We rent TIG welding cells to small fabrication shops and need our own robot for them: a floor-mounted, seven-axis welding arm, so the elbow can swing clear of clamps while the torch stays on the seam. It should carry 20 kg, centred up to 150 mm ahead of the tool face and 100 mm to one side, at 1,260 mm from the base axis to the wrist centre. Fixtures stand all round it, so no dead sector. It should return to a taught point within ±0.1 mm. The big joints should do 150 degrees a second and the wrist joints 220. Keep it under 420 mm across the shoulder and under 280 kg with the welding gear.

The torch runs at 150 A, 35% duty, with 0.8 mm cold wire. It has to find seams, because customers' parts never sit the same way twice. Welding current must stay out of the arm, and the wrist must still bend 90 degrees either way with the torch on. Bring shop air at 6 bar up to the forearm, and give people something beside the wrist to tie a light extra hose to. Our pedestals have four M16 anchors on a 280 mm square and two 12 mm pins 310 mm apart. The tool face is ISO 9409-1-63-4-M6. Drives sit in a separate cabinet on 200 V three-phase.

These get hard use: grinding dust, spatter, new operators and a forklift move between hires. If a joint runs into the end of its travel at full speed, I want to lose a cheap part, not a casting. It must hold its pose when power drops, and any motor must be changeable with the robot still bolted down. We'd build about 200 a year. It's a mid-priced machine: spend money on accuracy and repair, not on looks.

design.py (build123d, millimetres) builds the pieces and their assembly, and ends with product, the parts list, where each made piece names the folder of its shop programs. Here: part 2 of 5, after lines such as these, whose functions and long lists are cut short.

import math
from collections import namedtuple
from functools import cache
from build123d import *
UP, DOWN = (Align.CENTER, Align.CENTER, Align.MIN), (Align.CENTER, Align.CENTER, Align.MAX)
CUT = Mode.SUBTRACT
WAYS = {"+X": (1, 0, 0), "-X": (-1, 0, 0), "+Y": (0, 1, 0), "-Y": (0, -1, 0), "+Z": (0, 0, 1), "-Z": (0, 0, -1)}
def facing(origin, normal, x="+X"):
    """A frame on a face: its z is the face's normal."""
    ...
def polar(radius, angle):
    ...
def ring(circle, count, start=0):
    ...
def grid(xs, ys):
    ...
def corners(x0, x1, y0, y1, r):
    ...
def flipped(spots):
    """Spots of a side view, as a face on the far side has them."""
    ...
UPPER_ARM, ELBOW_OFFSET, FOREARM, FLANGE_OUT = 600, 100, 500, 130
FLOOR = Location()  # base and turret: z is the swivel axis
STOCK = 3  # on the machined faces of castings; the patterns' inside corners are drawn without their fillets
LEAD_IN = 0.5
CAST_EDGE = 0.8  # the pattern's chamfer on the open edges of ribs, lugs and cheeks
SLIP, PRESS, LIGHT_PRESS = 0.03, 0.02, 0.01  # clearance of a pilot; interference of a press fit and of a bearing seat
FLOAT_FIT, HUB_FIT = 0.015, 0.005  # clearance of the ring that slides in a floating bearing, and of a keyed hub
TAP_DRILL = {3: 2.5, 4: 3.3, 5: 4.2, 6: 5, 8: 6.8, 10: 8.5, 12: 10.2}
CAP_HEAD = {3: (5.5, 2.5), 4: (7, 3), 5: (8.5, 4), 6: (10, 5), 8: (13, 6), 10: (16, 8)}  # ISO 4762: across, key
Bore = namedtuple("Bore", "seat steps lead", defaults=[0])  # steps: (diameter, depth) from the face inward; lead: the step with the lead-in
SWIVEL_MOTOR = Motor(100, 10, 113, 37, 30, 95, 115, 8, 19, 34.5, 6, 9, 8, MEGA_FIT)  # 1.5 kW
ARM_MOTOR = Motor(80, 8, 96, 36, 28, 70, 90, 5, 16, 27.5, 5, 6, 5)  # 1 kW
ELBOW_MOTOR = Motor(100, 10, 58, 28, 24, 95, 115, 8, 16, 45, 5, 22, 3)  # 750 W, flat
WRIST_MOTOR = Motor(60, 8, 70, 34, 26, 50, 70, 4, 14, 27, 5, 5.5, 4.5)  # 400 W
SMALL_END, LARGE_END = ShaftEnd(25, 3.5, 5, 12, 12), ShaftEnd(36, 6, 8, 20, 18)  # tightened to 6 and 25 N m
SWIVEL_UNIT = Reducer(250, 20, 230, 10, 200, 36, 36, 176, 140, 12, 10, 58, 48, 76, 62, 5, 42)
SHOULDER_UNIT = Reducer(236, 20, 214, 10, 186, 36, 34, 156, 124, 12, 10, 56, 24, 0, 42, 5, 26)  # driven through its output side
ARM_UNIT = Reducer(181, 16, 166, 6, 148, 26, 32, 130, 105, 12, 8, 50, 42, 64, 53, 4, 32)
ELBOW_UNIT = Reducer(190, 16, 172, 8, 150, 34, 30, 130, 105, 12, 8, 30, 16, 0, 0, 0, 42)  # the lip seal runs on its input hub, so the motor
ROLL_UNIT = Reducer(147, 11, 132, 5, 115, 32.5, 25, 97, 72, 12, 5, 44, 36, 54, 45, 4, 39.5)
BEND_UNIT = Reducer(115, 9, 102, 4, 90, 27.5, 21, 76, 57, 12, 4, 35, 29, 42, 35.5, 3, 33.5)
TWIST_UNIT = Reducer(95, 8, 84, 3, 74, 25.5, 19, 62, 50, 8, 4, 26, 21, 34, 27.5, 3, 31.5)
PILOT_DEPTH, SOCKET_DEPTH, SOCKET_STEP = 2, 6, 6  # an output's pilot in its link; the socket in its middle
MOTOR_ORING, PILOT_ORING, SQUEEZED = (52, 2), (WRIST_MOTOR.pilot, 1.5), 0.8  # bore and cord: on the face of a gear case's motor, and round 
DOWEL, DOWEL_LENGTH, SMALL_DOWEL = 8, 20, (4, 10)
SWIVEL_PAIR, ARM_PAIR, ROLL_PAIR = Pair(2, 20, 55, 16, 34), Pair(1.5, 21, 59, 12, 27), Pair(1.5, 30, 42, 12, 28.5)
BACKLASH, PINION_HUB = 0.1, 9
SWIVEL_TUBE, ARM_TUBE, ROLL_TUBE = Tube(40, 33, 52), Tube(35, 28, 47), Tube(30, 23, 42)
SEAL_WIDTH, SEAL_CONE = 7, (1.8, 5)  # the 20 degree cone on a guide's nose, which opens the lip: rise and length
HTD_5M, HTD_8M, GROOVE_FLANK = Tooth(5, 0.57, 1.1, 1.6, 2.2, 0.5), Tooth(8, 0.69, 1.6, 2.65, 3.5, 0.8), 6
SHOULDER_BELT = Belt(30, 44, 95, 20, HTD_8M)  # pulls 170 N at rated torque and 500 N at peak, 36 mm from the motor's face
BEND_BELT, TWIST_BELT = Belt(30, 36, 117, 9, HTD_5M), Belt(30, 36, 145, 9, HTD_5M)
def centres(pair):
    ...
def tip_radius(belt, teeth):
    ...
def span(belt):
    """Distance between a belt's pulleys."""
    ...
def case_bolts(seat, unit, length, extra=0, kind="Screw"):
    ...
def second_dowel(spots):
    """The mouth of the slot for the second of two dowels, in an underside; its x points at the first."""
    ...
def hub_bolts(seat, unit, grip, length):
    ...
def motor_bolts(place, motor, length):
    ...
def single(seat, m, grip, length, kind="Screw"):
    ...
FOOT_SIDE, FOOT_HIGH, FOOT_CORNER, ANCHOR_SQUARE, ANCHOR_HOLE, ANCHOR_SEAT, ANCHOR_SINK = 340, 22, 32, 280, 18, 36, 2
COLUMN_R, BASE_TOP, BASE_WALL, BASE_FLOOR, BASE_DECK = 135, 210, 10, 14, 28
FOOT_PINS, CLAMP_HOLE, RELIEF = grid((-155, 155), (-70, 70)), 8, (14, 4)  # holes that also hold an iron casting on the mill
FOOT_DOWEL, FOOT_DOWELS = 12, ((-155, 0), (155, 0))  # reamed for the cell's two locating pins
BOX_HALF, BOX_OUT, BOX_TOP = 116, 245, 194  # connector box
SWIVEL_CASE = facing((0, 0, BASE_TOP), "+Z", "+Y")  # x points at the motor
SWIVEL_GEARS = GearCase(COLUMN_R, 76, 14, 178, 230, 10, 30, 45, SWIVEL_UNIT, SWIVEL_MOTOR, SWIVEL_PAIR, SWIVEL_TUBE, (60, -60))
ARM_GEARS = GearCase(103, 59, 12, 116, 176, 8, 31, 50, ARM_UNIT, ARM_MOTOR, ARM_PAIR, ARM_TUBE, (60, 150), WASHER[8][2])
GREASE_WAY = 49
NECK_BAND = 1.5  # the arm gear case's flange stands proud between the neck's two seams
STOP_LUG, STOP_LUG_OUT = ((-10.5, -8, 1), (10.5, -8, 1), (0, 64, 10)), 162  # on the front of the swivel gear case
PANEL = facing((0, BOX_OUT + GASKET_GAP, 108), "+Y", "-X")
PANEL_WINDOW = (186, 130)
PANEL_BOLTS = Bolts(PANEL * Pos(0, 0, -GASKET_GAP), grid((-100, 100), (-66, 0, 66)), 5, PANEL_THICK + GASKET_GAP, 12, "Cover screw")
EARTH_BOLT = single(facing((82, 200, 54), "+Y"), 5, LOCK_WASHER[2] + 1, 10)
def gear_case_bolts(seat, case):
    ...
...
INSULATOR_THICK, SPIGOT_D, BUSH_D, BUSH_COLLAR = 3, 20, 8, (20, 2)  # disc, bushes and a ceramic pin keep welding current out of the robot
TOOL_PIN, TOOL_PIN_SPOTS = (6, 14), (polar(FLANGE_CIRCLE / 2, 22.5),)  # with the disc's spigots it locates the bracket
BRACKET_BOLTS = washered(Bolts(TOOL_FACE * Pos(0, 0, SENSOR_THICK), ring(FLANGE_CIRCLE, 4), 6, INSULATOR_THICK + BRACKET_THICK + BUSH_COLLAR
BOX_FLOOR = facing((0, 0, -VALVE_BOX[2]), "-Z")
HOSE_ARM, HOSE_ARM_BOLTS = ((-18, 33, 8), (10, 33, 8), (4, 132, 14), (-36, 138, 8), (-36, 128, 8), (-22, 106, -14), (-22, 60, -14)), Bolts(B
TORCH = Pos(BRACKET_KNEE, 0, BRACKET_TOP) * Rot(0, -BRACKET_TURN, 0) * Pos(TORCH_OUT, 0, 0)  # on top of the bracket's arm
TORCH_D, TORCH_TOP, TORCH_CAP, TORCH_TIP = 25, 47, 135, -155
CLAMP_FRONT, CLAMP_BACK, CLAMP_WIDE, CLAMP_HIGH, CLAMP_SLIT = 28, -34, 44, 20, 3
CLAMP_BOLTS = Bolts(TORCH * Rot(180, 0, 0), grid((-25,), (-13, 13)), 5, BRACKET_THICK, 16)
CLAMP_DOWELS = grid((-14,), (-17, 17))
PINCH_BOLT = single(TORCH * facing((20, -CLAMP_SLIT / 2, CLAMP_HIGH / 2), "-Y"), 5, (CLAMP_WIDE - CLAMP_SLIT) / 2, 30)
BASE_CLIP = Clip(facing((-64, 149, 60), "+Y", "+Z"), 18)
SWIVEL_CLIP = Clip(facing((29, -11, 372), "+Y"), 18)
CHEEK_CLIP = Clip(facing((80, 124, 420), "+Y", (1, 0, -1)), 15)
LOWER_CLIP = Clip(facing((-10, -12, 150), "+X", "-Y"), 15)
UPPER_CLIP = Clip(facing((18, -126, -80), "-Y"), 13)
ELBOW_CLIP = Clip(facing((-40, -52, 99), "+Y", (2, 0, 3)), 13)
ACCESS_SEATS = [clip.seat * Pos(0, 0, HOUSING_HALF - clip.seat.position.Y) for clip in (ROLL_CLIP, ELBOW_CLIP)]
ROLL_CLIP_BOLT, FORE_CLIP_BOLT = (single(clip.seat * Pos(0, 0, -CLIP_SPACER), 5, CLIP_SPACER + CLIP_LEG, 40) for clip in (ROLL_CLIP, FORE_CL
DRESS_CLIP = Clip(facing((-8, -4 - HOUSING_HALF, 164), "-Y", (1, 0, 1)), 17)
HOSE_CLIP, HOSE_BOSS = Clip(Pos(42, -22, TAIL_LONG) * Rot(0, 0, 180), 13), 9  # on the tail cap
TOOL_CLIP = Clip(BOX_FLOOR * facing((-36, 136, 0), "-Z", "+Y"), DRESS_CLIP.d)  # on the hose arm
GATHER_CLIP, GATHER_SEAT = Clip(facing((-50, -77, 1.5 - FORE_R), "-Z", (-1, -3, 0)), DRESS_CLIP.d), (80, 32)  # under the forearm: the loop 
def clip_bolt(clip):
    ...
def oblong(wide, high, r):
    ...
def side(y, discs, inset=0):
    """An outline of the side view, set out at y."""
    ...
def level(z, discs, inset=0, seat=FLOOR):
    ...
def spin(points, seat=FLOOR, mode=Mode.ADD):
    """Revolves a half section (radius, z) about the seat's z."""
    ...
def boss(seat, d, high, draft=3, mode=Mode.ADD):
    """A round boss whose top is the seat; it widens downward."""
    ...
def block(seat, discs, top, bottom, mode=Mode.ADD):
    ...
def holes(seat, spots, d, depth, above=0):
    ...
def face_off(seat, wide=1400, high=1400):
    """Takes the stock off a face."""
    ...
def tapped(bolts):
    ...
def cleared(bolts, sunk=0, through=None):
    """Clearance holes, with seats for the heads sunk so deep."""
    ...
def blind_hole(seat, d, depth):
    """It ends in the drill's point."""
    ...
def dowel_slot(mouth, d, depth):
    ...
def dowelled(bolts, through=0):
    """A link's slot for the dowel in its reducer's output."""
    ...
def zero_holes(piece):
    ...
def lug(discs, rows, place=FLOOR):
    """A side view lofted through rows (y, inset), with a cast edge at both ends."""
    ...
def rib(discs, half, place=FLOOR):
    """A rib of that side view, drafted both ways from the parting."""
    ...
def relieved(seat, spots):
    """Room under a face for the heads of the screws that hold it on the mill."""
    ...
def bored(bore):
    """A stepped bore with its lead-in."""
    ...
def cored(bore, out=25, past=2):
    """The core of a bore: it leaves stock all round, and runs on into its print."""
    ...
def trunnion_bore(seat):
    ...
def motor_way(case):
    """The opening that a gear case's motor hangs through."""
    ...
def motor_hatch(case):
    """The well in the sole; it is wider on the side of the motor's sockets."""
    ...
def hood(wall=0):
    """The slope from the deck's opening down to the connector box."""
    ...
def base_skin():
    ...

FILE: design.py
@cache
def base_room():
    with BuildPart() as room:
        with Locations((0, 0, BASE_FLOOR)):
            Cylinder(COLUMN_R - BASE_WALL + 1, BASE_TOP - BASE_DECK - BASE_FLOOR, align=UP)
        block(FLOOR, corners(BASE_WALL - BOX_HALF, BOX_HALF - BASE_WALL, 30, BOX_OUT - 14, 12), BOX_TOP - BASE_WALL, BASE_FLOOR)
        fillet(room.edges().group_by(Axis.Z)[0], 6)
        boss(SWIVEL_CASE * Pos(0, 0, 30), SWIVEL_UNIT.body, 60, 1.5)
        block(SWIVEL_CASE, motor_way(SWIVEL_GEARS), 30, -40)
        block(SWIVEL_CASE * Pos(0, 0, -BASE_TOP), motor_hatch(SWIVEL_GEARS), BASE_FLOOR + 2, -25)
        block(PANEL, oblong(*PANEL_WINDOW, 8), 25, -20)
        hood()
        block(BASE_CLIP.seat, corners(-52, 8, -8, 8, 5), 0, -16, CUT)
        block(EARTH_BOLT.seat, corners(-8, 30, -8, 8, 5), 0, -18, CUT)
    return room.part


def make_base():
    with BuildPart() as base:
        add(base_skin())
        add(base_room(), mode=CUT)
        for seat in (facing((0, 0, 0), "-Z"), SWIVEL_CASE, PANEL_BOLTS.seat):
            face_off(seat)
        anchors = grid(*[(-ANCHOR_SQUARE / 2, ANCHOR_SQUARE / 2)] * 2)
        holes(Pos(0, 0, FOOT_HIGH), anchors, ANCHOR_HOLE, FOOT_HIGH)
        holes(Pos(0, 0, FOOT_HIGH), anchors, ANCHOR_SEAT, ANCHOR_SINK)
        holes(SWIVEL_CASE, dowel_spots(SWIVEL_GEARS), DOWEL, DOWEL_LENGTH / 2 + 2)
        holes(Pos(0, 0, FOOT_HIGH), FOOT_PINS, CLAMP_HOLE, FOOT_HIGH)
        relieved(Rot(180, 0, 0), FOOT_PINS)
        holes(Pos(0, 0, FOOT_HIGH), FOOT_DOWELS, FOOT_DOWEL, FOOT_HIGH)
        for bolts in (SWIVEL_CASE_BOLTS, PANEL_BOLTS, EARTH_BOLT, clip_bolt(BASE_CLIP)):
            tapped(bolts)
    return base.part


def gear_case_outline(case):
    """Round, with a nose over the motor's corners."""
    x, y = centres(case.pair) + case.motor.side / 2 - 9, case.motor.side / 2 - 9
    return (0, 0, case.radius), (x, -y, 20), (x, y, 20)


def gear_case_bores(case):
    down = case.high - case.floor
    main = Bore(Pos(0, 0, case.high), ((case.unit.body, case.unit.depth + 1), (case.room, down), (case.tube.seal, down + SEAL_WIDTH), (case.tube.outside + 3, case.high + 0.5)))
    bore, cord = MOTOR_ORING
    pinion = Bore(facing((centres(case.pair), 0, 0), "-Z"), ((case.motor.pilot, 3.2), (bore + 2 * cord, 3 + SQUEEZED * cord), (case.pair.module * (case.pair.pinion + 2) + 4, case.motor.reach + SMALL_END.thick + 2)))
    return main, pinion


@cache
def gear_case_skin(case):
    with BuildPart() as skin:
        band = NECK_BAND * (case is ARM_GEARS)
        loft([level(-STOCK, gear_case_outline(case), -0.4 - band), level(12, gear_case_outline(case), -band)], ruled=True)
        if band:
            chamfer(skin.edges().group_by(Axis.Z)[-1], CAST_EDGE)
        spin([(0, 5), (case.radius - 0.5, 5), (case.radius - 2, case.high + STOCK), (0, case.high + STOCK)])
        with BuildPart() as nose:
            _, (x, y, r), _ = gear_case_outline(case)
            plan = corners(20, x + r, y - r, r - y, r)
            loft([level(6, plan, 1), level(case.motor.reach + 4.5, plan, 3)], ruled=True)
            fillet(nose.edges().group_by(Axis.Z)[-1], 8)
        if case is SWIVEL_GEARS:
            with BuildPart():
                extrude(side(10 - case.radius, STOP_LUG), 40, dir=WAYS["-Y"])
                spin([(0, -STOCK), (STOP_LUG_OUT + 2, -STOCK), (STOP_LUG_OUT, case.high), (0, case.high)], mode=Mode.INTERSECT)
    return skin.part


@cache
def gear_case_room(case):
    with BuildPart() as room:
        main = gear_case_bores(case)[0]
        cored(main._replace(steps=main.steps[:2] + main.steps[3:]), past=20)
    return room.part


def gear_case(piece, case):
    with BuildPart() as part:
        add(gear_case_skin(case))
        add(gear_case_room(case), mode=CUT)
        main, pinion = gear_case_bores(case)
        for bore in (main, pinion):
            face_off(bore.seat)
            bored(bore)
        tapped(case_bolts(main.seat, case.unit, case.unit.thick + 15))
        tapped(motor_bolts(Pos(centres(case.pair), 0, 0), case.motor, 20))
        cleared(gear_case_bolts(FLOOR, case), sunk=case.high)
        if case is SWIVEL_GEARS:
            relieved(Rot(180, 0, 0), flipped(SWIVEL_CASE_BOLTS.spots[::2]))
        holes(Rot(180, 0, 0), flipped(dowel_spots(case)[:1]), DOWEL, DOWEL_LENGTH / 2 + 2)
        dowel_slot(second_dowel(dowel_spots(case)), DOWEL, DOWEL_LENGTH / 2 + 1)
        for port in grease_ports(case):
            holes(port.seat, port.spots, TAP_DRILL[6], GREASE_WAY)
            tapped(port)
        zero_holes(piece)
    return part.part


def make_swivel_gear_case():
    return gear_case("Swivel gear case", SWIVEL_GEARS)


def make_arm_gear_case():
    return gear_case("Arm gear case", ARM_GEARS)


@cache
def turret_skin():
    (back, deck), (knee, _), (toe, sill) = DECK_LINE
    with BuildPart() as skin:
        spin([(0, TURRET_FOOT - STOCK), (COLUMN_R, TURRET_FOOT - STOCK), (COLUMN_R, TURRET_FLOOR - 3), (100, 380), (0, 380)])
        with Locations((0, 0, TURRET_FLOOR)):
            Box(400, 2 * CHEEK_IN + 2, 100, align=UP, mode=CUT)
        with BuildSketch(Plane.XZ):  # the body between the cheeks
            Polygon((back + 1, 336), (TURRET_FRONT, 336), (TURRET_FRONT, sill - 2), (toe - 10, sill - 2), (knee, deck), (knee - 20, deck), (back + 1, deck - 1), align=None)
        extrude(amount=CHEEK_IN + 6, both=True)
        loft([side(-CHEEK_IN, CHEEK_ROOT, CAST_EDGE), side(-CHEEK_IN - CAST_EDGE, CHEEK_ROOT), side(-CHEEK_IN - 10, CHEEK_ROOT, 0.5), side(-CHEEK_OUT - STOCK, CHEEK_FACE)], ruled=True)
        lug(corners(*CHEEK_WEB), ((-CHEEK_IN, -0.5), (-BELT_FLOOR, 0)))
        loft([side(CHEEK_IN, CABLE_COVER, CAST_EDGE - 3), side(CHEEK_IN + CAST_EDGE, CABLE_COVER, -3), side(CHEEK_OUT + STOCK, CABLE_COVER, -0.5)], ruled=True)
        block(DECK_BOLTS.seat, oblong(11, 170, 3), 2, -3)
        boss(SHOULDER_PILOT.seat, SHOULDER_UNIT.body, 6, 20)
        rib(corners(TURRET_FRONT - 10, FRONT_CUP_BOLT.seat.position.X + 2, TURRET_FOOT, sill - 3, 2), FRONT_CUP_HALF)
        for x in LIFTING_XS:
            rib(corners(x - LIFTING_LUG / 2, x + LIFTING_LUG / 2, TURRET_FOOT - STOCK / 2, LIFTING_Z + 12, 3), COLUMN_R)
        half, low, high = DOG_PAD
        rib(corners(-2, 16, low - 1, high, 3), half, Pos(DOG_SEAT.position))
        for sign in (-1, 1):
            lug(corners(*DOG_EAR), ((sign * (DOG_CUP_OUT - 2), -0.5), (sign * (DOG_CUP_OUT + DOG_EAR_THICK), 0)))
    return skin.part


@cache
def turret_room():
    with BuildPart() as room:
        extrude(side(CHEEK_IN, corners(*TROUGH, TURRET_FLOOR + 0.5, 520, 3)), 2 * CHEEK_IN, dir=WAYS["-Y"])
        extrude(side(80, CABLE_WINDOW), 40, dir=WAYS["+Y"])
        loft([side(CABLE_FLOOR, CABLE_COVER, 8), side(CHEEK_OUT - 14, CABLE_COVER, RIM - 1), side(CHEEK_OUT + 25, CABLE_COVER, RIM - 1)], ruled=True)
        loft([side(-BELT_FLOOR, SHOULDER_COVER, RIM), side(-CHEEK_OUT - 25, SHOULDER_COVER, RIM)], ruled=True)
        spin([(0, BELT_FLOOR), (108, BELT_FLOOR), (110, BELT_FLOOR + 6), (72, CHEEK_OUT - 14), (0, CHEEK_OUT - 14)], AT_SHOULDER * facing((0, 0, 0), "-Y"))
        boss(SHOULDER_PILOT.seat, SHOULDER_UNIT.body, 6, 20, CUT)
        cored(SHOULDER_PILOT._replace(steps=SHOULDER_PILOT.steps[1:]))
        cored(Bore(SHOULDER_TRUNNION, ((TRUNNION_FIT, 30),)), out=10)
        extrude(side(PAD_FACE - 2, MOTOR_WELL), 14, dir=WAYS["+Y"])
        extrude(side(PAD_FACE + 2, MOTOR_PAD), 6, dir=WAYS["-Y"], mode=CUT)
        boss(SHOULDER_DRIVE * Pos(0, 0, 30), 84, 30, 0)
        way = ((0, 0, 45), (span(SHOULDER_BELT), 0, 63))  # room for the belt, behind the cover's rim
        loft([level(z, way, inset, SHOULDER_RUN) for z, inset in ((BELT_FLOOR + SHOULDER_BELT_Y, 0), (15, 0), BELT_WAY_END)], ruled=True)
        boss(CHEEK_CLIP.seat * Pos(0, 0, 2), 16, 20, mode=CUT)
        block(SWIVEL_CLIP.seat, corners(-8, 8, -8, 32, 5), 2, -16, CUT)
        for sign in (-1, 1):
            for discs, out in ((DECK_LUG, -DECK_LUG_HALF), (DECK_SHELF, DECK_LUG_HALF), (DECK_GUSSET, CHEEK_IN + 1 - DECK_LUG_Y)):
                extrude(side(sign * DECK_LUG_Y, discs), out, dir=(0, sign, 0), mode=CUT)
    return room.part


def make_turret():
    with BuildPart() as turret:
        add(turret_skin())
        add(turret_room(), mode=CUT)
        for seat in (TURRET_PILOT.seat, SHOULDER_COVER_BOLTS.seat, CABLE_COVER_BOLTS.seat):
            face_off(seat)
        face_off(DECK_BOLTS.seat, 14, 176)
        block(FLOOR, FRONT_NOTCH, DECK_LINE[-1][1], TURRET_FOOT - 1, CUT)
        face_off(DOG_SEAT, 2 * DOG_PAD[0] + 2, 170)
        for bolts in DOG_CUP_BOLTS:
            y = math.copysign(DOG_CUP_OUT - DOG_EAR_CORNER, bolts.seat.position.Y)
            block(FLOOR, ((DOG_EAR[0] - 1, y, DOG_EAR_CORNER), (DOG_SEAT.position.X, y, DOG_EAR_CORNER)), DOG_EAR[3] + 1, TURRET_FOOT, CUT)
            holes(bolts.seat, bolts.spots, bolts.m, DOG_EAR_THICK)
        cleared(DRAW_BOLT, sunk=STOCK)
        holes(DOG_SEAT, ((0, 0),), DOG_PIN[0], DOG_PIN[1] - DOG_THICK)
        extrude(side(PAD_FACE, MOTOR_PAD, -1), STOCK, dir=WAYS["+Y"], mode=CUT)
        face_off(CHEEK_CLIP.seat, 20, 20)
        holes(SWIVEL_CLIP.seat, ((0, 0),), 25, 0, STOCK)
        for bore in (TURRET_PILOT, SHOULDER_PILOT, CARRIER_BORE, trunnion_bore(SHOULDER_TRUNNION)):
            bored(bore)
        cleared(SWIVEL_OUT_BOLTS, sunk=6)
        cleared(SHOULDER_OUT_BOLTS, sunk=12)
        dowelled(SWIVEL_OUT_BOLTS)
        dowelled(SHOULDER_OUT_BOLTS, through=24)
        zero_holes("Turret")
        holes(SHOULDER_PILOT.seat, CHEEK_HOLES, CLAMP_HOLE, 30, 2 * CHEEK_IN + 20)
        for bolts in (SHOULDER_COVER_BOLTS, CABLE_COVER_BOLTS, DECK_BOLTS, KNEE_BOLT, REAR_CUP_BOLT, FRONT_CUP_BOLT, SPARE_HOLE, *LIFTING_HOLES, SHOULDER_TRUNNION_BOLTS, SHOULDER_PLATE_BOLTS, clip_bolt(SWIVEL_CLIP), clip_bolt(CHEEK_CLIP)):
            tapped(bolts)
    return turret.part


def lower_section(row, inset=0):
    z, front, half, fore, aft, back = row
    one = ((front - 18, half - 16, 16), fore, aft)
    return level(z, ((front - 30, 0, 30), *one, back, *((x, -y, r) for x, y, r in reversed(one))), inset)


@cache
def lower_arm_skin():
    with BuildPart() as skin:
        loft([lower_section(row) for row in LOWER_ROWS], ruled=True)
        with Locations(SLOPE_LID_BOLTS.seat * Pos(0, 0, STOCK)):
            Box(300, 300, 80, align=UP, mode=CUT)
        for pad in (corners(*STOP_BOSS), BACK_PAD):
            rib(pad, BOSS_WIDE / 2)
        rib(HEEL_RIB, HEEL_HALF, HEEL)
        with Locations(STRIKER * Pos(0, 0, 2)):
            Box(200, 130, 90, align=UP, mode=CUT)
        wide = LOWER_HALF + STOCK
        with BuildPart():
            boss(facing((0, -wide, 0), "-Y"), 2 * COLLAR_R - 6, 9, 45)
            loft([side(y, corners(*COLLAR_SPAN, 100, 170, 3), inset) for y, inset in ((-wide, 0), (9 - wide, -6))], ruled=True, mode=Mode.INTERSECT)
        spin([(0, -wide), (BARREL_R - 2.5, -wide), (BARREL_R, 0), (BARREL_R - 4, 45), (BARREL_FAR_R + 10, wide - 12), (BARREL_FAR_R, wide), (0, wide)], facing((0, 0, 0), "+Y"))
    return skin.part


@cache
def lower_arm_room():
    with BuildPart() as room:
        loft([lower_section(row, LOWER_WALL) for row in LOWER_ROWS], ruled=True)
        for seat, wall in ((ARM_CASE, LOWER_DECK), (SLOPE_LID_BOLTS.seat, 10), (FRONT_LID_BOLTS.seat, 10)):
            with Locations(seat * Pos(0, 0, -wall)):
                Box(600, 600, 90, align=UP, mode=CUT)
        with Locations(STRIKER * Pos(0, 0, -STRIKER_WALL)):
            Box(200, 130, 100, align=UP, mode=CUT)
        far = facing((0, 0, 0), "+Y")
        spin([(0, -40), (BARREL_R - 11, -40), (BARREL_R - 10, 0), (BARREL_R - 14, 43), (BARREL_FAR_R + 2, 74), (0, 74)], far)
        boss(facing((0, SHOULDER_SEAT.position.Y + 30, 0), "+Y"), 2 * BARREL_R - 4, 70, 0, CUT)  # the ring that carries the reducer
        boss(facing((0, 73, 0), "-Y"), 124, 20, 10, CUT)
        cored(SHOULDER_BORE, past=4)
        cored(LOWER_BEARING_BORE, past=4)
        rib(BACK_HOLLOW, BOSS_WIDE / 2 - LOWER_WALL)
        block(FRONT_LID_BOLTS.seat, oblong(*FRONT_WINDOW, 10), 25, -14)
        block(SLOPE_LID_BOLTS.seat, oblong(*SLOPE_WINDOW, 8), 15, -30)
        boss(ARM_CASE * Pos(0, 0, 25), ARM_UNIT.body, 52, 0)
        block(ARM_CASE, motor_way(ARM_GEARS), 25, -30)
        boss(LOWER_CLIP.seat * Pos(0, 0, 2), 16, 95, 2, CUT)
    return room.part


def make_lower_arm():
    with BuildPart() as arm:
        add(lower_arm_skin())
        add(lower_arm_room(), mode=CUT)
        for seat in (ARM_CASE, SLOPE_LID_BOLTS.seat):
            face_off(seat)
        face_off(FRONT_LID_BOLTS.seat * Pos(0, LID_SILL), 200, 2 * FRONT_LID_BOLTS.seat.position.Z)
        inner, outer = STRIKER_LAND
        block(STRIKER * facing((0, 0, 0), "+X", "+Y"), corners(inner - BALL_R, outer + BALL_R, 0, 2 * BALL_R + 1, BALL_R), 85, -85, CUT)
        zero_holes("Lower arm")
        for bore in (SHOULDER_BORE, LOWER_BEARING_BORE):
            face_off(bore.seat, 300, 300)
            bored(bore)
        face_off(LOWER_CLIP.seat, 20, 20)
        holes(ARM_CASE, dowel_spots(ARM_GEARS), DOWEL, DOWEL_LENGTH / 2 + 2)
        for bolts in (SHOULDER_CASE_BOLTS, ARM_CASE_BOLTS, FRONT_LID_BOLTS, SLOPE_LID_BOLTS, clip_bolt(LOWER_CLIP)):
            tapped(bolts)
    return arm.part


def upper_sections(inset=0):
    rows = [(-y, *rest) for y, *rest in UPPER_ROWS[:0:-1]] + list(UPPER_ROWS)
    return [side(y, ((-x, z, r), (x, z, r), (0, 0, top)), inset) for y, top, x, z, r in rows]


def fork_gap(near, far, floor):
    """The gap between the upper arm's cheeks."""
    block(facing((0, 0, 0), "+X", "+Y"), corners(near, far, floor, 200, 5), 150, -150, CUT)


@cache
def upper_arm_skin():
    with BuildPart() as skin:
        loft(upper_sections(), ruled=True)
        fork_gap(FORK_NEAR, FORK_FAR, CROTCH - 1)
        spin([(0, UPPER_FOOT - STOCK), (UPPER_FOOT_R, UPPER_FOOT - STOCK), (UPPER_FOOT_R, UPPER_FOOT + 16), (UPPER_FOOT_R - 12, UPPER_FOOT + 34), (0, UPPER_FOOT + 34)])
        block(CROTCH_LID_BOLTS.seat, oblong(CROTCH_LID[0], CROTCH_LID[1] - 8, 8), 2, -3)
        for bolts in ELBOW_CUP_BOLTS:
            block(bolts.seat, oblong(CUP_D + 4, CUP_D + 4, 4), 2, -3)
        rib(corners(-12, 2, -NECK_BAR[1] / 2, NECK_BAR[1] / 2, 2), NECK_BAR[0] / 2, Pos(NECK_BAR_BOLTS.seat.position))
    return skin.part

@cache
def upper_arm_room():
    with BuildPart() as room:
        loft(upper_sections(UPPER_WALL), ruled=True)
        block(FLOOR, corners(-120, 120, 13 - CHEEK_OUT, FORK_FAR - 12, 5), 120, UPPER_FLOOR, Mode.INTERSECT)
        fork_gap(FORK_NEAR - FORK_WALL, FORK_FAR + 20, CROTCH - 9)
        extrude(side(20 - CHEEK_OUT, ELBOW_COVER, RIM - 1), 45, dir=WAYS["-Y"])
        block(CROTCH_LID_BOLTS.seat, oblong(*CROTCH_WINDOW, 14), 20, -14)
        cored(ELBOW_HEAD_ROOM)
        cored(Bore(ELBOW_TRUNNION, ((TRUNNION_FIT, 30),)), out=10)
        boss(UPPER_CLIP.seat * Pos(0, 0, 2), 14, 24, mode=CUT)
        for bolts in ELBOW_CUP_BOLTS:
            block(bolts.seat, corners(-24, 50, -18, 18, 5), 0, -CUP_BED, CUT)
    return room.part


def make_upper_arm():
    with BuildPart() as arm:
        add(upper_arm_skin())
        add(upper_arm_room(), mode=CUT)
        for seat in (UPPER_PILOT.seat, *(bolts.seat for bolts in ELBOW_COVER_BOLTS)):
            face_off(seat)
        face_off(Pos(0, sum(CROTCH_LAND) / 2, CROTCH), 220, CROTCH_LAND[1] - CROTCH_LAND[0])
        face_off(NECK_BAR_BOLTS.seat, 100, 30)
        holes(UPPER_CLIP.seat, ((0, 0),), 16, 0, STOCK)
        for bore in (UPPER_PILOT, ELBOW_PILOT, ELBOW_HEAD_ROOM, trunnion_bore(ELBOW_TRUNNION)):
            bored(bore)
        cleared(ARM_OUT_BOLTS, sunk=4)
        cleared(ELBOW_OUT_BOLTS)
        dowelled(ARM_OUT_BOLTS)
        dowelled(ELBOW_OUT_BOLTS, through=ELBOW_OUT_BOLTS.grip)
        zero_holes("Upper arm")
        for bolts in (*ELBOW_COVER_BOLTS, CROTCH_LID_BOLTS, *ELBOW_CUP_BOLTS, NECK_BAR_BOLTS, ELBOW_TRUNNION_BOLTS, ARM_EARTH_BOLT, clip_bolt(UPPER_CLIP)):
            tapped(bolts)
    return arm.part


def housing_body(wall=0):
    with BuildPart() as body:
        half = HOUSING_HALF - wall
        loft([side(-half, HOUSING, wall + 2), side(0, HOUSING, wall), side(half, HOUSING, wall + 2)], ruled=True)
        ends = body.faces().sort_by(Axis.Y)
        fillet(ends[0].edges() + ends[-1].edges(), HOUSING_ROUND - wall)
    return body.part


@cache
def elbow_housing_skin():
    with BuildPart() as skin:
        add(housing_body())
        with Locations(TAIL * Pos(0, 0, STOCK)):
            Box(300, 300, 100, align=UP, mode=CUT)
        flange = ROLL_UNIT.flange / 2
        spin([(0, -72), (NECK_R - 14, -72), (NECK_R, -58), (NECK_R, -36), (NECK_R - 3, -32), (flange + 3, -28), (flange, STOCK), (0, STOCK)], ROLL_SEAT)
        high = ELBOW_SEAT.position.Y + STOCK
        root = DRUM_R - 2 + high * math.tan(math.radians(1))
        spin([(0, -CAST_EDGE), (root - CAST_EDGE, -CAST_EDGE), (root, 0), (DRUM_R - 2, high), (0, high)], Pos(0, STOCK - high) * ELBOW_SEAT)  # the drum
        boss(HOUSING_BEARING_BORE.seat * Pos(0, 0, STOCK), 124, 14, 15)
        lug(corners(56, 82, 146, 190, 5), ((CAST_EDGE, -1.5), (-66, 0)))  # on the neck
        rib(corners(*ROLL_SCREW_RIB), ROLL_SCREW_RIB_HALF)
        for pad, top in ((SIDE_PAD, DRESS_CLIP.seat.position.Y - 2), (PLUG_PAD, -NECK_R - 1)):
            lug(corners(*pad), ((top + 22, -1.5), (top, 0)))
        for place, discs in zip(HORNS, (tuple((-x, z, r) for x, z, r in reversed(HORN)), HORN)):
            lug(discs, ((-CAST_EDGE, -1.7), (HORN_END, 0.3)), place)
    return skin.part


@cache
def elbow_housing_room():
    with BuildPart() as room:
        add(housing_body(HOUSING_WALL))
        with Locations(TAIL * Pos(0, 0, -14), ROLL_SEAT * Pos(0, 0, ROLL_WALL - ROLL_FACE + 1)):
            Box(500, 500, 100, align=UP, mode=CUT)
        spin([(0, -60), (70, -60), (78, -50), (78, 98), (0, 98)], facing((0, 0, 0), "+Y"))
        block(ROLL_PINION_BORE.seat, oblong(*ROLL_MOTOR_PAD), 2, -2, CUT)
        block(TAIL, oblong(*TAIL_WINDOW, 14), 25, -18)
        block(TAIL, corners(-40, 40, 0, TAIL_WINDOW[1] / 2, 14), 0, -70)
        cored(ELBOW_BORE, past=4)
        cored(HOUSING_BEARING_BORE, past=8)
        cored(ROLL_BORE._replace(steps=ROLL_BORE.steps[:2] + ROLL_BORE.steps[3:]))
        boss(ROLL_CLIP_BOLT.seat, 14, 24, 2, CUT)
        boss(ELBOW_CLIP.seat, 14, 22, 2, CUT)
        boss(DRESS_CLIP.seat * facing((0, 0, -16), "-Z"), 14, 12, mode=CUT)
    return room.part


def make_elbow_housing():
    with BuildPart() as housing:
        add(elbow_housing_skin())
        add(elbow_housing_room(), mode=CUT)
        for seat in (TAIL, ELBOW_SEAT):
            face_off(seat)
        holes(ROLL_SEAT, ((0, 0),), NECK_LAND, 0, STOCK + 1)
        face_off(HOUSING_BEARING_BORE.seat, 140, 140)
        extrude(side(DRESS_CLIP.seat.position.Y, corners(*SIDE_PAD), -1), STOCK, dir=WAYS["-Y"], mode=CUT)
        block(ROLL_PINION_BORE.seat, oblong(*MOTOR_SEAT), 40, 0, CUT)
        for bore in (ELBOW_BORE, HOUSING_BEARING_BORE, ROLL_BORE, ROLL_PINION_BORE):
            bored(bore)
        for bolts in (ROLL_CLIP_BOLT, clip_bolt(ELBOW_CLIP), clip_bolt(DRESS_CLIP)):
            holes(bolts.seat, bolts.spots, 16, 0, 2.5)
            tapped(bolts)
        for seat in ACCESS_SEATS:
            holes(seat, ((0, 0),), ACCESS_HOLE, 16, 1)
        blind_hole(SIDE_HOLE, 5, 4)
        zero_holes("Elbow housing")
        for port in ROLL_GREASE:
            holes(port.seat, port.spots, 14, 0, STOCK)
            holes(port.seat, port.spots, TAP_DRILL[6], GREASE_WAY)
        for bolts in (ELBOW_CASE_BOLTS, ROLL_CASE_BOLTS, ROLL_MOTOR_BOLTS, *TAIL_BOLTS, *ROLL_GREASE):
            tapped(bolts)
    return housing.part


def tail_body(wall=0):
    """Wide below the ledge, narrow above it."""
    half, high = TAIL_FLANGE[0] / 2 - 1, TAIL_FLANGE[1] / 2 - 1
    with BuildPart() as body:
        for root, tip, long in (
            (corners(-half, half, -high, TAIL_LEDGE + 4, 14), corners(4 - half, half - 4, 12 - high, TAIL_LEDGE - 2, 14), TAIL_LONG),
            (corners(-TAIL_TOP_HALF, TAIL_TOP_HALF, -20, high, 14), corners(4 - TAIL_TOP_HALF, TAIL_TOP_HALF - 4, -18, high - 4, 14), TAIL_LONG - 6),
        ):
            with BuildPart() as lobe:
                loft([level(-STOCK if wall else 1, root, wall), level(long - wall, tip, wall)], ruled=True)
                fillet(lobe.edges().group_by(Axis.Z)[-1], 9 - wall)
    return body.part


@cache
def tail_cap_room():
    with BuildPart() as room:
        add(tail_body(TAIL_WALL))
        boss(HOSE_CLIP.seat * facing((0, 0, -HOSE_BOSS), "-Z"), 11, HOSE_BOSS, mode=CUT)
        for x, y in TAIL_BOLTS[1].spots:
            loft([level(z, corners(x - 9 - 20 * (x < 0), x + 9 + 20 * (x > 0), y - 30, y + 9, 8), inset) for z, inset in ((-4, 0), (TAIL_LONG, -2))], ruled=True, mode=CUT)
    return room.part


@cache
def tail_cap_skin():
    wide, high, thick = TAIL_FLANGE
    with BuildPart() as cap:
        loft([level(-2, oblong(wide, high, 15)), level(thick, oblong(wide, high, 15), 0.4)], ruled=True)
        add(tail_body())
    return cap.part


def make_tail_cap():
    with BuildPart() as cap:
        add(tail_cap_skin())
        add(tail_cap_room(), mode=CUT)
        face_off(Rot(180, 0, 0))
        cleared(TAIL_BOLTS[0]._replace(seat=FLOOR))
        cleared(TAIL_BOLTS[1]._replace(seat=FLOOR), sunk=TAIL_LONG)
        holes(TOOL_SOCKET, ((0, 0),), SOCKET_THREAD[0], TAIL_WALL + 1, 1)
        holes(HOSE_CLIP.seat, ((0, 0),), 5, 10, 1)
    return cap.part


@cache
def forearm_skin():
    raw = tuple((x - STOCK * (x < 0), z, r) for x, z, r in FORE_OUTLINE)
    with BuildPart() as skin:
        loft([side(-FORE_HALF - STOCK, raw), side(0, raw, -2), side(FORE_HALF + STOCK, raw)], ruled=True)
        block(FLOOR, corners(SLOT_END, 200, -SLOT_HALF, SLOT_HALF, 5), 100, -100, CUT)
        for way, sign in (("+Y", -1), ("-Y", 1)):
            boss(facing((0, sign * BOSS_HALF, 0), way), 2 * BOSS_R - 6, 10, 20)
        for bolts in (TOP_PLATE_BOLTS, BOTTOM_LID_BOLTS):
            block(bolts.seat, oblong(*FORE_LID, 8), STOCK, -4)
    return skin.part


@cache
def forearm_room():
    with BuildPart() as room:
        inner = FORE_R - FORE_WALL
        extrude(side(PLATE_FLOOR - 9, corners(FORE_BACK + 14, SLOT_END - 8, -inner, inner, 8)), 2 * PLATE_FLOOR - 18, dir=WAYS["-Y"])
        for plate, bore, window in zip(PLATE_BOLTS, CHEEK_BORES, ((-334, -266), (-224, -180))):
            cheek = bore.seat * Pos(0, 0, -WEB)
            block(cheek, (*corners(FORE_BACK + 16, 0, -POCKET_R, POCKET_R, 8)[::3][::-1], (0, 0, POCKET_R)), FORE_HALF + 25, PLATE_FLOOR - 1)
            block(cheek, (*corners(SLOT_END + 4, 0, 0.5 - POCKET_R, POCKET_R - 0.5, 8)[::3][::-1], (0, 0, POCKET_R - 0.5)), PLATE_FLOOR, WEB)
            block(cheek, (*corners(SLOT_END + 4, 0, -inner, inner, 8)[::3][::-1], (0, 0, inner)), PLATE_FLOOR - 3, WEB)  # under the cover's flange
            x = plate.seat.position.X
            extrude(side(plate.seat.position.Y, corners(x - 33, x + 34, -MOTOR_DROP - 33, 33, 5)), 14, both=True)
            block(cheek, corners(*window, -50, 50, 8), PLATE_FLOOR, PLATE_FLOOR - 14)
            for spot in MOTOR_SLOTS:
                boss(plate.seat * Pos(*spot, 2), 12, 4, mode=CUT)
            cored(bore._replace(steps=bore.steps[1:]), out=5, past=10)
        for bolts in (TOP_PLATE_BOLTS, BOTTOM_LID_BOLTS):
            block(bolts.seat, oblong(*FORE_WINDOW, 10), 20, -12)
        cored(FORE_PILOT, out=20)
        rod(KEY_WINDOW_D, -12, 15, seat=KEY_WINDOW)
        boss(FORE_CLIP_BOLT.seat, 12, 24, 1, CUT)
        boss(POST, 16, 11, 0, CUT)
    return room.part


def make_forearm():
    with BuildPart() as arm:
        add(forearm_skin())
        add(forearm_room(), mode=CUT)
        for seat in (FORE_PILOT.seat, *(bolts.seat for bolts in FORE_COVER_BOLTS)):
            face_off(seat)
        for bolts in (TOP_PLATE_BOLTS, BOTTOM_LID_BOLTS):
            face_off(bolts.seat, FORE_LID[0] + 2, 200)
        for bolts in PLATE_BOLTS:
            holes(bolts.seat, bolts.spots, 14, 0, STOCK)
        for bore in (FORE_PILOT, *CHEEK_BORES):
            bored(bore)
        holes(ROLL_OUT_BOLTS.seat * Pos(0, 0, ROLL_OUT_BOLTS.grip), ((0, 0),), ROLL_UNIT.out_circle + 12, 0, STOCK + 1)
        cleared(ROLL_OUT_BOLTS)
        dowelled(SPACER_BOLTS)
        zero_holes("Forearm")
        holes(POST, ((0, 0),), 20, 0, 8)
        face_off(GATHER_CLIP.seat, *GATHER_SEAT)
        for bolts in (*FORE_COVER_BOLTS, TOP_PLATE_BOLTS, BOTTOM_LID_BOLTS, *PLATE_BOLTS, *CHEEK_BOLTS, WINDOW_LID_BOLTS, FORE_CLIP_BOLT, POST_BOLT, clip_bolt(GATHER_CLIP)):
            tapped(bolts)
    return arm.part


@cache
def wrist_body_skin():
    shape = ((0, 0, WRIST_R), (68, -37, 8), (68, 37, 8))
    with BuildPart() as skin:
        loft([side(-WRIST_HALF - 2, shape, 1.5), side(0, shape), side(WRIST_HALF + 2, shape, 1.5)], ruled=True)
        spin([(0, -19), (TWIST_UNIT.flange / 2, -17), (TWIST_UNIT.flange / 2, 2), (0, 4)], TWIST_SEAT)
    return skin.part


@cache
def wrist_body_room():
    with BuildPart() as room:
        cored(CARTRIDGE_BORE, past=-STOCK)
        cored(TWIST_BORE, past=10)
    return room.part


def make_wrist_body():
    with BuildPart() as body:
        add(wrist_body_skin())
        add(wrist_body_room(), mode=CUT)
        face_off(TWIST_SEAT)
        for bore in (WRIST_PILOT, CARTRIDGE_BORE):
            face_off(bore.seat, 2 * (TWIST_FACE - 16), 200)
        for bore in (WRIST_PILOT, CARTRIDGE_BORE, TWIST_BORE):
            bored(bore)
        cleared(BEND_OUT_BOLTS)
        dowelled(BEND_OUT_BOLTS)
        zero_holes("Wrist body")
        for port in WRIST_GREASE:
            holes(port.seat, port.spots, 14, 0, 10)
            holes(port.seat, port.spots, TAP_DRILL[6], WRIST_GREASE_WAY)
        for bolts in (CARTRIDGE_BOLTS, TWIST_CASE_BOLTS, *WRIST_GREASE):
            tapped(bolts)
    return body.part


def cover_dome(wall=0):
    with BuildPart() as dome:
        root = (*corners(FORE_BACK + 7, 0, -67, 67, 14)[::3][::-1], (0, 0, 67))
        crown = (*corners(FORE_BACK + 11, 0, -63, 63, 14)[::3][::-1], (0, 0, 63))
        loft([level(-STOCK if wall else 3, root, wall and wall - 1.5), level(FORE_COVER_HIGH - wall, crown, wall)], ruled=True)
        fillet(dome.edges().group_by(Axis.Z)[-1], 7 - wall)
        r = SCALLOP_R + wall
        for x, y in FORE_COVER_SPOTS:  # a scallop at each screw
            spin([(0, -4), (r, -4), (r + 2, FORE_COVER_HIGH + 1), (0, FORE_COVER_HIGH + 1)], Pos(x, y), CUT)
    return dome.part


@cache
def forearm_cover_skin():
    with BuildPart() as cover:
        loft([level(-2, FORE_OUTLINE), level(FORE_COVER_FLANGE, FORE_OUTLINE, 0.5)], ruled=True)
        fillet(cover.edges().group_by(Axis.Z)[-1], 2)
        add(cover_dome())
    return cover.part


def make_forearm_cover():
    with BuildPart() as cover:
        add(forearm_cover_skin())
        add(cover_dome(FORE_COVER_WALL), mode=CUT)
        face_off(Rot(180, 0, 0))
        cleared(FORE_COVER_BOLTS[0]._replace(seat=FLOOR))
    return cover.part


# ================================================================ turned pieces
Turned = namedtuple("Turned", "outside inside")  # (radius, z) points, both rising in z


def stepped(z, *steps, way=1):
    """A profile of (diameter, end) steps from z, with every outer corner chamfered; way -1 is a bore."""
    points = []
    for k, (d, end) in enumerate(steps):
        lead = [min(LEAD_IN, way * (d - steps[n][0]) / 2) if 0 <= n < len(steps) else LEAD_IN for n in (k - 1, k + 1)]
        points += [(d / 2 - way * lead[0], z), (d / 2, z + lead[0])] if lead[0] > 0.1 and d else [(d / 2, z)]
        points += [(d / 2, end - lead[1]), (d / 2 - way * lead[1], end)] if lead[1] > 0.1 and d else [(d / 2, end)]
        z = end
    return list(dict.fromkeys(points))


def turned(z, outside, inside=None):
    return Turned(stepped(z, *outside), stepped(z, *(inside or [(0, outside[-1][1])]), way=-1))


def blank(shape):
    spin(shape.outside + shape.inside[::-1])


def involute(module, teeth, backlash):
    """One flank, root to tip, as (radius, half the tooth's angle in degrees)."""
    pitch, pressure = module * teeth / 2, math.radians(20)
    base, root, tip = pitch * math.cos(pressure), pitch - 1.25 * module, pitch + module
    half = (math.pi * module / 2 - backlash) / (2 * pitch) + math.tan(pressure) - pressure
    radii = [root] * (root < base) + [max(root, base), (max(root, base) + tip) / 2, tip]
    return [(r, math.degrees(half - math.tan(a := math.acos(min(base / r, 1))) + a)) for r in radii]


def cut_teeth(module, teeth, low, high):
    flank = involute(module, teeth, BACKLASH)
    edges = []
    for k in range(teeth):
        rise, fall = ([polar(r, 360 * k / teeth + sign * a) for r, a in flank] for sign in (-1, 1))
        for points in (rise, fall):
            edges += [Edge.make_three_point_arc(*points[-3:])] + [Edge.make_line(*points[:2])] * (len(points) > 3)
        edges += [Edge.make_line(rise[-1], fall[-1]), Edge.make_line(fall[0], polar(flank[0][0], 360 * (k + 1) / teeth - flank[0][1]))]
    gaps = Face(Wire.make_circle(flank[-1][0] + 2), [Wire(edges)])
    extrude(Pos(0, 0, low) * gaps, high - low, dir=WAYS["+Z"], mode=CUT)


def key_top(shaft, key):
    """DIN 6885: from the axis to the back of the key."""
    return shaft / 2 + key / 2 - 0.5


def keyway(shaft, key, low, high):
    with Locations((0, 0, low)):
        Box(key_top(shaft, key) + 0.3, key, high - low, align=(Align.MIN, Align.CENTER, Align.MIN), mode=CUT)


def pinion_blank(pair, motor, stock=0):
    long = PINION_HUB + pair.width + 2
    return turned(0, [(pair.hub, PINION_HUB), (pair.module * (pair.pinion + 2), long)], [(motor.shaft - stock, long)])


def pinion(pair, motor):
    long = PINION_HUB + pair.width + 2
    with BuildPart() as gear:
        blank(pinion_blank(pair, motor))
        cut_teeth(pair.module, pair.pinion, PINION_HUB, long)
        keyway(motor.shaft, motor.key, 0, long)
        holes(facing((pair.hub / 2, 0, PINION_HUB / 2), "+X", "+Y"), ((0, 0),), 4, pair.hub / 2)
    return gear.part


def wheel_bolts(seat, pair, unit):
    return hub_bolts(seat, unit, pair.width - 5, pair.width)


def wheel_blank(pair, unit, stock=0):
    recess = unit.hub_circle + CAP_HEAD[unit.hub_m][0] + 1
    return turned(-3, [(unit.bore - SLIP + stock, 0), (pair.module * (pair.wheel + 2), pair.width)], [(unit.bore - 4, pair.width - 5), (recess, pair.width)])


def wheel(pair, unit):
    with BuildPart() as gear:
        blank(wheel_blank(pair, unit))
        cut_teeth(pair.module, pair.wheel, 0, pair.width)
        cleared(wheel_bolts(FLOOR, pair, unit)._replace(seat=FLOOR))
    return gear.part


def make_swivel_pinion():
    return pinion(SWIVEL_PAIR, SWIVEL_MOTOR)


def make_arm_pinion():
    return pinion(ARM_PAIR, ARM_MOTOR)


def make_roll_pinion():
    return pinion(ROLL_PAIR, WRIST_MOTOR)


def make_swivel_wheel():
    return wheel(SWIVEL_PAIR, SWIVEL_UNIT)


def make_arm_wheel():
    return wheel(ARM_PAIR, ARM_UNIT)


def make_roll_wheel():
    return wheel(ROLL_PAIR, ROLL_UNIT)


def tube_blank(tube, unit, below):
    """Its nose enters the seal on a cone. Both mouths are flared, so that the harness meets no edge."""
    low, r, (rise, cone) = 2 - below - unit.high, tube.inside / 2, SEAL_CONE
    nose = [(tube.outside / 2 - rise, low), (tube.outside / 2, low + cone)]
    shank = stepped(low, (tube.outside, -SOCKET_DEPTH), (unit.shaft + SOCKET_STEP + 4 * PRESS, 0))[2:]
    return Turned(nose + shank, [(r + 0.9, low), (r + 0.3, low + 1), (r, low + 4), (r, -5), (r + 0.5, -1.5), (r + 1.5, 0)])


SWIVEL_GUIDE = tube_blank(SWIVEL_TUBE, SWIVEL_UNIT, SWIVEL_GEARS.high)
ARM_GUIDE = tube_blank(ARM_TUBE, ARM_UNIT, ARM_GEARS.high)
ROLL_GUIDE = tube_blank(ROLL_TUBE, ROLL_UNIT, ROLL_FACE - ROLL_WALL)
TRUNNION = turned(-TRUNNION_NECK - SIDE_BEARING[2], [(SIDE_BEARING[0] - FLOAT_FIT, -TRUNNION_NECK), (TRUNNION_FIT - SLIP, 0), (TRUNNION_FLANGE, TRUNNION_THICK)], [(TRUNNION_BORE, TRUNNION_THICK)])
STUB_D, STUB_JOURNAL, STUB_SHOULDER, STUB_KEY, STUB_KEY_AT = 22, 17, 31, (25, 6), 46.5
STUB_END, STUB_SHIM = 62, (25.1, 32, 2)  # the pulley stands proud of the end, and clamps the bearing's inner ring through a support ring
STUB_END_BOLT = single(Pos(0, 0, STUB_END), LARGE_END.m, LARGE_END.thick + 1, LARGE_END.length)
SHOULDER_HUB_BOLTS = hub_bolts(AT_SHOULDER * SHOULDER_SEAT, SHOULDER_UNIT, 11, 16)
SHOULDER_STUB = turned(-5, [(SHOULDER_UNIT.bore - SLIP, 0), (54, SHOULDER_HUB_BOLTS.grip), (30, STUB_JOURNAL), (STUB_BEARING[0] + LIGHT_PRESS, STUB_SHOULDER - LEAD_IN), (STUB_D - HUB_FIT, STUB_END)])
STUB_CARRIER, PULLER_SPOTS = turned(0, [(CARRIER_BORE.steps[0][0] + 4 * PRESS, STUB_BEARING[2])], [(STUB_BEARING[1] + SLIP, STUB_BEARING[2])]), ring(72, 2)  # pressed in, its bore closes to a push fit on the ring
MOTOR_SEAL = (ELBOW_UNIT.shaft, 42, SEAL_WIDTH)
ADAPTER = turned(-3, [(ADAPTER_PILOT - SLIP, 0), (ADAPTER_D, ADAPTER_THICK)], [(MOTOR_SEAL[1], SEAL_WIDTH - 3), (36, ADAPTER_THICK - 3.5), (ELBOW_MOTOR.pilot, ADAPTER_THICK)])
SPACER = turned(-PILOT_DEPTH, [(SPACER_D, SPACER_THICK), (FORE_PILOT.steps[0][0] - SLIP, SPACER_THICK + 4)], [(ROLL_UNIT.out, 0), (28, SPACER_THICK + 4)])
BEND_HUB_BOLTS, TWIST_HUB_BOLTS = hub_bolts(BEND_SEAT, BEND_UNIT, 5, 10), hub_bolts(TWIST_SEAT, TWIST_UNIT, 5, 10)
BEND_PULLEY = turned(-4, [(round(2 * tip_radius(BEND_BELT, BEND_BELT.driven), 2), 8)], [(BEND_UNIT.hub, 0), (BEND_UNIT.bore, BEND_HUB_BOLTS.grip), (43, 8)])
BEARINGS_Z = [y - WRIST_HALF for y in SHAFT_BEARINGS_Y]
JOURNAL_Z = CHEEK_BEARING_Y - WRIST_HALF
SHAFT_FLOAT = 0.1  # the cross shaft's outer rings slide: the mitre gear's thrust seats the first, and the second stands this far off its shoulder
BEVEL_CARTRIDGE = turned(
    BEARINGS_Z[0],
    [(CARTRIDGE_BORE.steps[0][0] - SLIP, 0), (86, CARTRIDGE_BOLTS.grip), (54, JOURNAL_Z), (CHEEK_BEARING[0] + LIGHT_PRESS, JOURNAL_Z + CHEEK_BEARING[2]), (44, BEARINGS_Z[1] + SHAFT_BEARING[2])],
    [(SHAFT_BEARING[1] + FLOAT_FIT, BEARINGS_Z[0] + SHAFT_BEARING[2]), (25, BEARINGS_Z[1] - SHAFT_FLOAT), (SHAFT_BEARING[1] + FLOAT_FIT, BEARINGS_Z[1] + SHAFT_BEARING[2])],
)
BEARING_HOUSING = turned(-4, [(BEND_UNIT.body - SLIP, 0), (BEND_UNIT.flange, BEND_UNIT.thick), (76, 14)], [(85.5, 1), (CHEEK_BEARING[1] + FLOAT_FIT, CHEEK_BEARING_Y + CHEEK_BEARING[2] + END_FLOAT - CHEEK_SEAT), (61, 14)])
SHAFT_D, SHAFT_END = SHAFT_BEARING[0], 103
CROSS_SHAFT = turned(MITRE_FRONT, [(SHAFT_D - SLIP, SHAFT_BEARINGS_Y[0] - 1), (SHAFT_D + LIGHT_PRESS, SHAFT_BEARINGS_Y[0] + SHAFT_BEARING[2]), (15, SHAFT_BEARINGS_Y[1]), (SHAFT_D + LIGHT_PRESS, SHAFT_BEARINGS_Y[1] + SHAFT_BEARING[2] + 1), (SHAFT_D - SLIP, SHAFT_END)])
TWIST_HUB = TWIST_FACE - TWIST_UNIT.hub_depth
TWIST_SHAFT = turned(-4, [(TWIST_UNIT.bore - SLIP, 0), (TWIST_UNIT.hub, TWIST_HUB_BOLTS.grip), (18, TWIST_HUB - MITRE_BACK), (SHAFT_D - SLIP, TWIST_HUB - MITRE_FRONT)])
WRIST_CAP = turned(0, [(TWIST_UNIT.flange, CAP_LONG)], [(TWIST_UNIT.body, 8), (66, CAP_LONG - FLANGE_SEAL[2]), (FLANGE_SEAL[1], CAP_LONG)])
CAP_BOLTS = TWIST_CASE_BOLTS._replace(seat=FLOOR, grip=TWIST_CASE_BOLTS.grip - TWIST_UNIT.thick)
FLANGE_LONG = FLANGE_OUT - TWIST_FACE - TWIST_UNIT.high
TOOL_FLANGE = turned(-5, [(TWIST_UNIT.shaft + SOCKET_STEP - SLIP, 0), (FLANGE_SEAL[0], 13), (FLANGE_RIM, FLANGE_LONG)], [(0, FLANGE_LONG - 6), (FLANGE_RECESS, FLANGE_LONG)])
INSULATOR = turned(-3, [(SPIGOT_D - SLIP, 0), (SENSOR_D, INSULATOR_THICK), (SPIGOT_D - SLIP, INSULATOR_THICK + BRACKET_THICK)])
CRUSH_CUP = turned(0, [(CUP_D, CUP_LONG)], [(0, CUP_FLOOR), (CUP_D - 2 * CUP_WALL, CUP_LONG)])
ELBOW_CUP = turned(0, [(CUP_D, ELBOW_CUP_LONG)], [(0, CUP_FLOOR), (CUP_D - 2 * CUP_WALL, ELBOW_CUP_LONG)])
POST_STUD, POST_RELIEF = 11 + POST_GAP, (6.2, 2.5)
ROD_POST = turned(-POST_STUD, [(8, 0), (14, 27), (POST_D, POST_HIGH)])


def flanged(shape, bolts, sunk=0):
    """A turned piece with one ring of screw holes."""
    with BuildPart() as part:
        blank(shape)
        if bolts:
            cleared(bolts._replace(seat=FLOOR), sunk)
    return part.part


def key_seat(shaft, key, z):
    with BuildSketch(Plane(facing((shaft / 2, 0, z), "+X", "+Z")), mode=Mode.PRIVATE) as slot:
        SlotOverall(*key)
    extrude(slot.sketch, -key[1] / 2 - 0.5, mode=CUT)

def groove_side(belt, teeth, cutter=0):
    """Half a groove that opens along x, or the path of a cutter's centre in it: mouth, the crest's centre, top and foot of the flank, and the root's centre."""
    tooth, tip = belt.tooth, tip_radius(belt, teeth)
    root, along, out = Vector(tip - tooth.depth + tooth.root, 0), Vector(polar(1, GROOVE_FLANK)), Vector(polar(1, GROOVE_FLANK + 90))
    start = root + out * (tooth.root + tooth.crest)
    crest = start + along * (math.sqrt((tip - tooth.crest) ** 2 - start.dot(out) ** 2) - start.dot(along))
    swing = tooth.crest + cutter / 2
    return crest + crest.normalized() * swing, crest, crest - out * swing, root + out * (tooth.root - cutter / 2), root


def belt_grooves(belt, teeth, low, high):
    mouth, crest, top, foot, root = groove_side(belt, teeth)
    bulge = crest + (mouth + top - crest * 2).normalized() * belt.tooth.crest
    clear = Vector(mouth.X + 1, mouth.Y)
    half = [Edge.make_line(foot, top), Edge.make_three_point_arc(top, bulge, mouth + Vector(0.01, 0)), Edge.make_line(mouth + Vector(0.01, 0), clear)]
    ends = [Edge.make_three_point_arc(foot, root - Vector(belt.tooth.root, 0), (foot.X, -foot.Y)), Edge.make_line(clear, (clear.X, -clear.Y))]
    groove = Face(Wire(half + ends + [edge.mirror(Plane.XZ) for edge in half]))
    with PolarLocations(0, teeth):
        add(Solid.extrude(Pos(0, 0, low) * groove, (0, 0, high - low)), mode=CUT)


def make_swivel_guide():
    return flanged(SWIVEL_GUIDE, None)


def make_arm_guide():
    return flanged(ARM_GUIDE, None)


def make_roll_guide():
    return flanged(ROLL_GUIDE, None)


def make_crush_cup():
    return flanged(CRUSH_CUP, FRONT_CUP_BOLT)


def make_elbow_cup():
    return flanged(ELBOW_CUP, ELBOW_CUP_BOLTS[0])


def make_trunnion():
    with BuildPart() as trunnion:
        add(flanged(TRUNNION, ELBOW_TRUNNION_BOLTS))
        holes(Pos(0, 0, TRUNNION_THICK), JACKING_SPOTS, 6, TRUNNION_THICK)
    return trunnion.part


def make_stub_carrier():
    with BuildPart() as carrier:
        blank(STUB_CARRIER)
        holes(Pos(0, 0, STUB_BEARING[2]), PULLER_SPOTS, 6, STUB_BEARING[2])
    return carrier.part


def make_tool_insulator():
    with BuildPart() as disc:
        blank(INSULATOR)
        for spots, d in ((BRACKET_BOLTS.spots, BUSH_D), (TOOL_PIN_SPOTS, TOOL_PIN[0])):
            holes(Pos(0, 0, INSULATOR_THICK), spots, d, INSULATOR_THICK)
    return disc.part


def make_roll_spacer():
    with BuildPart() as spacer:
        add(flanged(SPACER, ROLL_OUT_BOLTS))
        holes(Pos(0, 0, SPACER_THICK), ring(ROLL_UNIT.out_circle, 1), SMALL_DOWEL[0], SPACER_THICK)
        dowelled(ROLL_OUT_BOLTS._replace(seat=FLOOR))
        zero_holes("Roll spacer")
    return spacer.part


def make_bevel_cartridge():
    return flanged(BEVEL_CARTRIDGE, CARTRIDGE_BOLTS)


def make_bearing_housing():
    return flanged(BEARING_HOUSING, CHEEK_BOLTS[1])


def make_wrist_cap():
    with BuildPart() as cap:
        add(flanged(WRIST_CAP, CAP_BOLTS, CAP_LONG))
        zero_holes("Wrist cap")
    return cap.part


def make_shoulder_stub():
    with BuildPart() as stub:
        add(flanged(SHOULDER_STUB, SHOULDER_HUB_BOLTS))
        key_seat(STUB_D, STUB_KEY, STUB_KEY_AT)
        tapped(STUB_END_BOLT)
    return stub.part


def make_elbow_motor_flange():
    with BuildPart() as flange:
        add(flanged(ADAPTER, ADAPTER_BOLTS, ADAPTER_THICK))
        holes(Pos(0, 0, ADAPTER_THICK), ring(ELBOW_MOTOR.circle, 4, 45), ELBOW_MOTOR.m, ADAPTER_THICK)
    return flange.part


def make_bend_pulley():
    with BuildPart() as pulley:
        add(flanged(BEND_PULLEY, BEND_HUB_BOLTS))
        belt_grooves(BEND_BELT, BEND_BELT.driven, -5, 9)
    return pulley.part


def make_cross_shaft():
    with BuildPart() as shaft:
        blank(CROSS_SHAFT)
        for z in (MITRE_KEY_AT, PULLEY_KEY_AT):
            key_seat(SHAFT_D, SHAFT_KEY, z)
    return shaft.part


def make_twist_shaft():
    with BuildPart() as shaft:
        add(flanged(TWIST_SHAFT, TWIST_HUB_BOLTS))
        key_seat(SHAFT_D, SHAFT_KEY, TWIST_HUB - MITRE_KEY_AT)
    return shaft.part


def make_tool_flange():
    with BuildPart() as flange:
        add(flanged(TOOL_FLANGE, TWIST_OUT_BOLTS, FLANGE_LONG))
        tapped(SENSOR_BOLTS._replace(seat=Pos(0, 0, FLANGE_LONG)))
        holes(Pos(0, 0, FLANGE_LONG), ring(FLANGE_CIRCLE, 1), FLANGE_DOWEL, 8)
        dowelled(TWIST_OUT_BOLTS._replace(seat=FLOOR))
        zero_holes("Tool flange")
    return flange.part


def make_rod_post():
    with BuildPart() as post:
        blank(ROD_POST)
        spin([(POST_RELIEF[0] / 2, 0), (5, 0), (5, -POST_RELIEF[1]), (POST_RELIEF[0] / 2, -POST_RELIEF[1])], mode=CUT)
        holes(ROD_SEAT * facing((POST_D, 0, 0), "+X", "+Y"), ((0, 0),), ROD_D + 0.1, 2 * POST_D)
        holes(Pos(0, 0, POST_HIGH), ((0, 0),), 5, POST_HIGH - ROD_HIGH)
    return post.part


def make_guide_rod():
    back, down = polar(ROD_DOWN, -ROD_TURN)
    with BuildPart() as rod:
        with BuildLine(Plane.XZ) as path:
            FilletPolyline((-ROD_TAIL, 0), (ROD_OUT, 0), (ROD_OUT + back, down), radius=ROD_BEND)
        with BuildSketch(Plane.YZ.offset(-ROD_TAIL)):
            Circle(ROD_D / 2)
        sweep(path=path.line)
    return rod.part


def make_torch_clamp():
    with BuildPart() as clamp:
        block(FLOOR, corners(CLAMP_BACK, CLAMP_FRONT, -CLAMP_WIDE / 2, CLAMP_WIDE / 2, 3), CLAMP_HIGH, 0)
        bored(Bore(Pos(0, 0, CLAMP_HIGH), ((TORCH_D, CLAMP_HIGH + 1),)))
        with Locations((CLAMP_FRONT, 0, 0)):
            Box(2 * CLAMP_FRONT, CLAMP_SLIT, CLAMP_HIGH, align=UP, mode=CUT)
        pinch = PINCH_BOLT._replace(seat=TORCH.inverse() * PINCH_BOLT.seat)
        cleared(pinch)
        holes(pinch.seat, pinch.spots, pinch.m, CLAMP_WIDE)
        tapped(CLAMP_BOLTS._replace(seat=Rot(180, 0, 0)))
        holes(Rot(180, 0, 0), flipped(CLAMP_DOWELS[:1]), SMALL_DOWEL[0], SMALL_DOWEL[1] / 2 + 1)
        dowel_slot(second_dowel(CLAMP_DOWELS), SMALL_DOWEL[0], SMALL_DOWEL[1] / 2 + 1)
    return clamp.part


# ================================================================ sheet pieces
def plate(discs, bolts, thick=None):
    with BuildPart() as part:
        block(FLOOR, discs, thick or bolts.grip, 0)
        cleared(bolts._replace(seat=FLOOR))
    return part.part


def make_shoulder_cover():
    return plate(SHOULDER_COVER, SHOULDER_COVER_BOLTS)


def make_cable_cover():
    return plate(tuple((x, -z, r) for x, z, r in reversed(CABLE_COVER)), CABLE_COVER_BOLTS)


def make_elbow_cover():
    return plate(ELBOW_COVER, ELBOW_COVER_BOLTS[0])


def make_front_lid():
    return plate(oblong(*FRONT_LID, 8), FRONT_LID_BOLTS)


def make_slope_lid():
    return plate(oblong(*SLOPE_LID, 7), SLOPE_LID_BOLTS)


def make_crotch_lid():
    return plate(oblong(CROTCH_LID[0], CROTCH_LID[1] - 4, 8), CROTCH_LID_BOLTS)


def make_bottom_lid():
    return plate(oblong(*FORE_LID, 8), BOTTOM_LID_BOLTS)


def make_window_lid():
    return plate(oblong(*WINDOW_LID, 7), WINDOW_LID_BOLTS)


def make_neck_bar():
    with BuildPart() as bar:
        add(plate(oblong(*NECK_BAR, 3), NECK_BAR_BOLTS))
        holes(ZERO_HOLES["Neck bar"][0], ((0, 0),), ZERO_PIN, NECK_BAR_BOLTS.grip)
    return bar.part


def make_stop_dog():
    with BuildPart() as dog:
        x, y, r = DOG_SHOULDER
        block(FLOOR, (DOG_FINGER, DOG_SHOULDER, DOG_HUB, (-x, y, r)), DOG_THICK, 0)
        holes(Pos(0, 0, DOG_THICK), ((0, 0),), DOG_BORE, DOG_THICK)
    return dog.part


TOOL_CLIP_SPOTS = (tuple((BOX_FLOOR.inverse() * TOOL_CLIP.seat).position)[:2],)


def make_hose_arm():
    with BuildPart() as arm:
        add(plate(HOSE_ARM, HOSE_ARM_BOLTS))
        holes(Pos(0, 0, HOSE_ARM_BOLTS.grip), TOOL_CLIP_SPOTS, 5, HOSE_ARM_BOLTS.grip)
    return arm.part


def make_top_plate():
    with BuildPart() as top:
        add(plate(oblong(*FORE_LID, 8), TOP_PLATE_BOLTS))
        holes(Pos(0, 0, TOP_PLATE_THICK), TOP_PORTS, 6, TOP_PLATE_THICK)
    return top.part
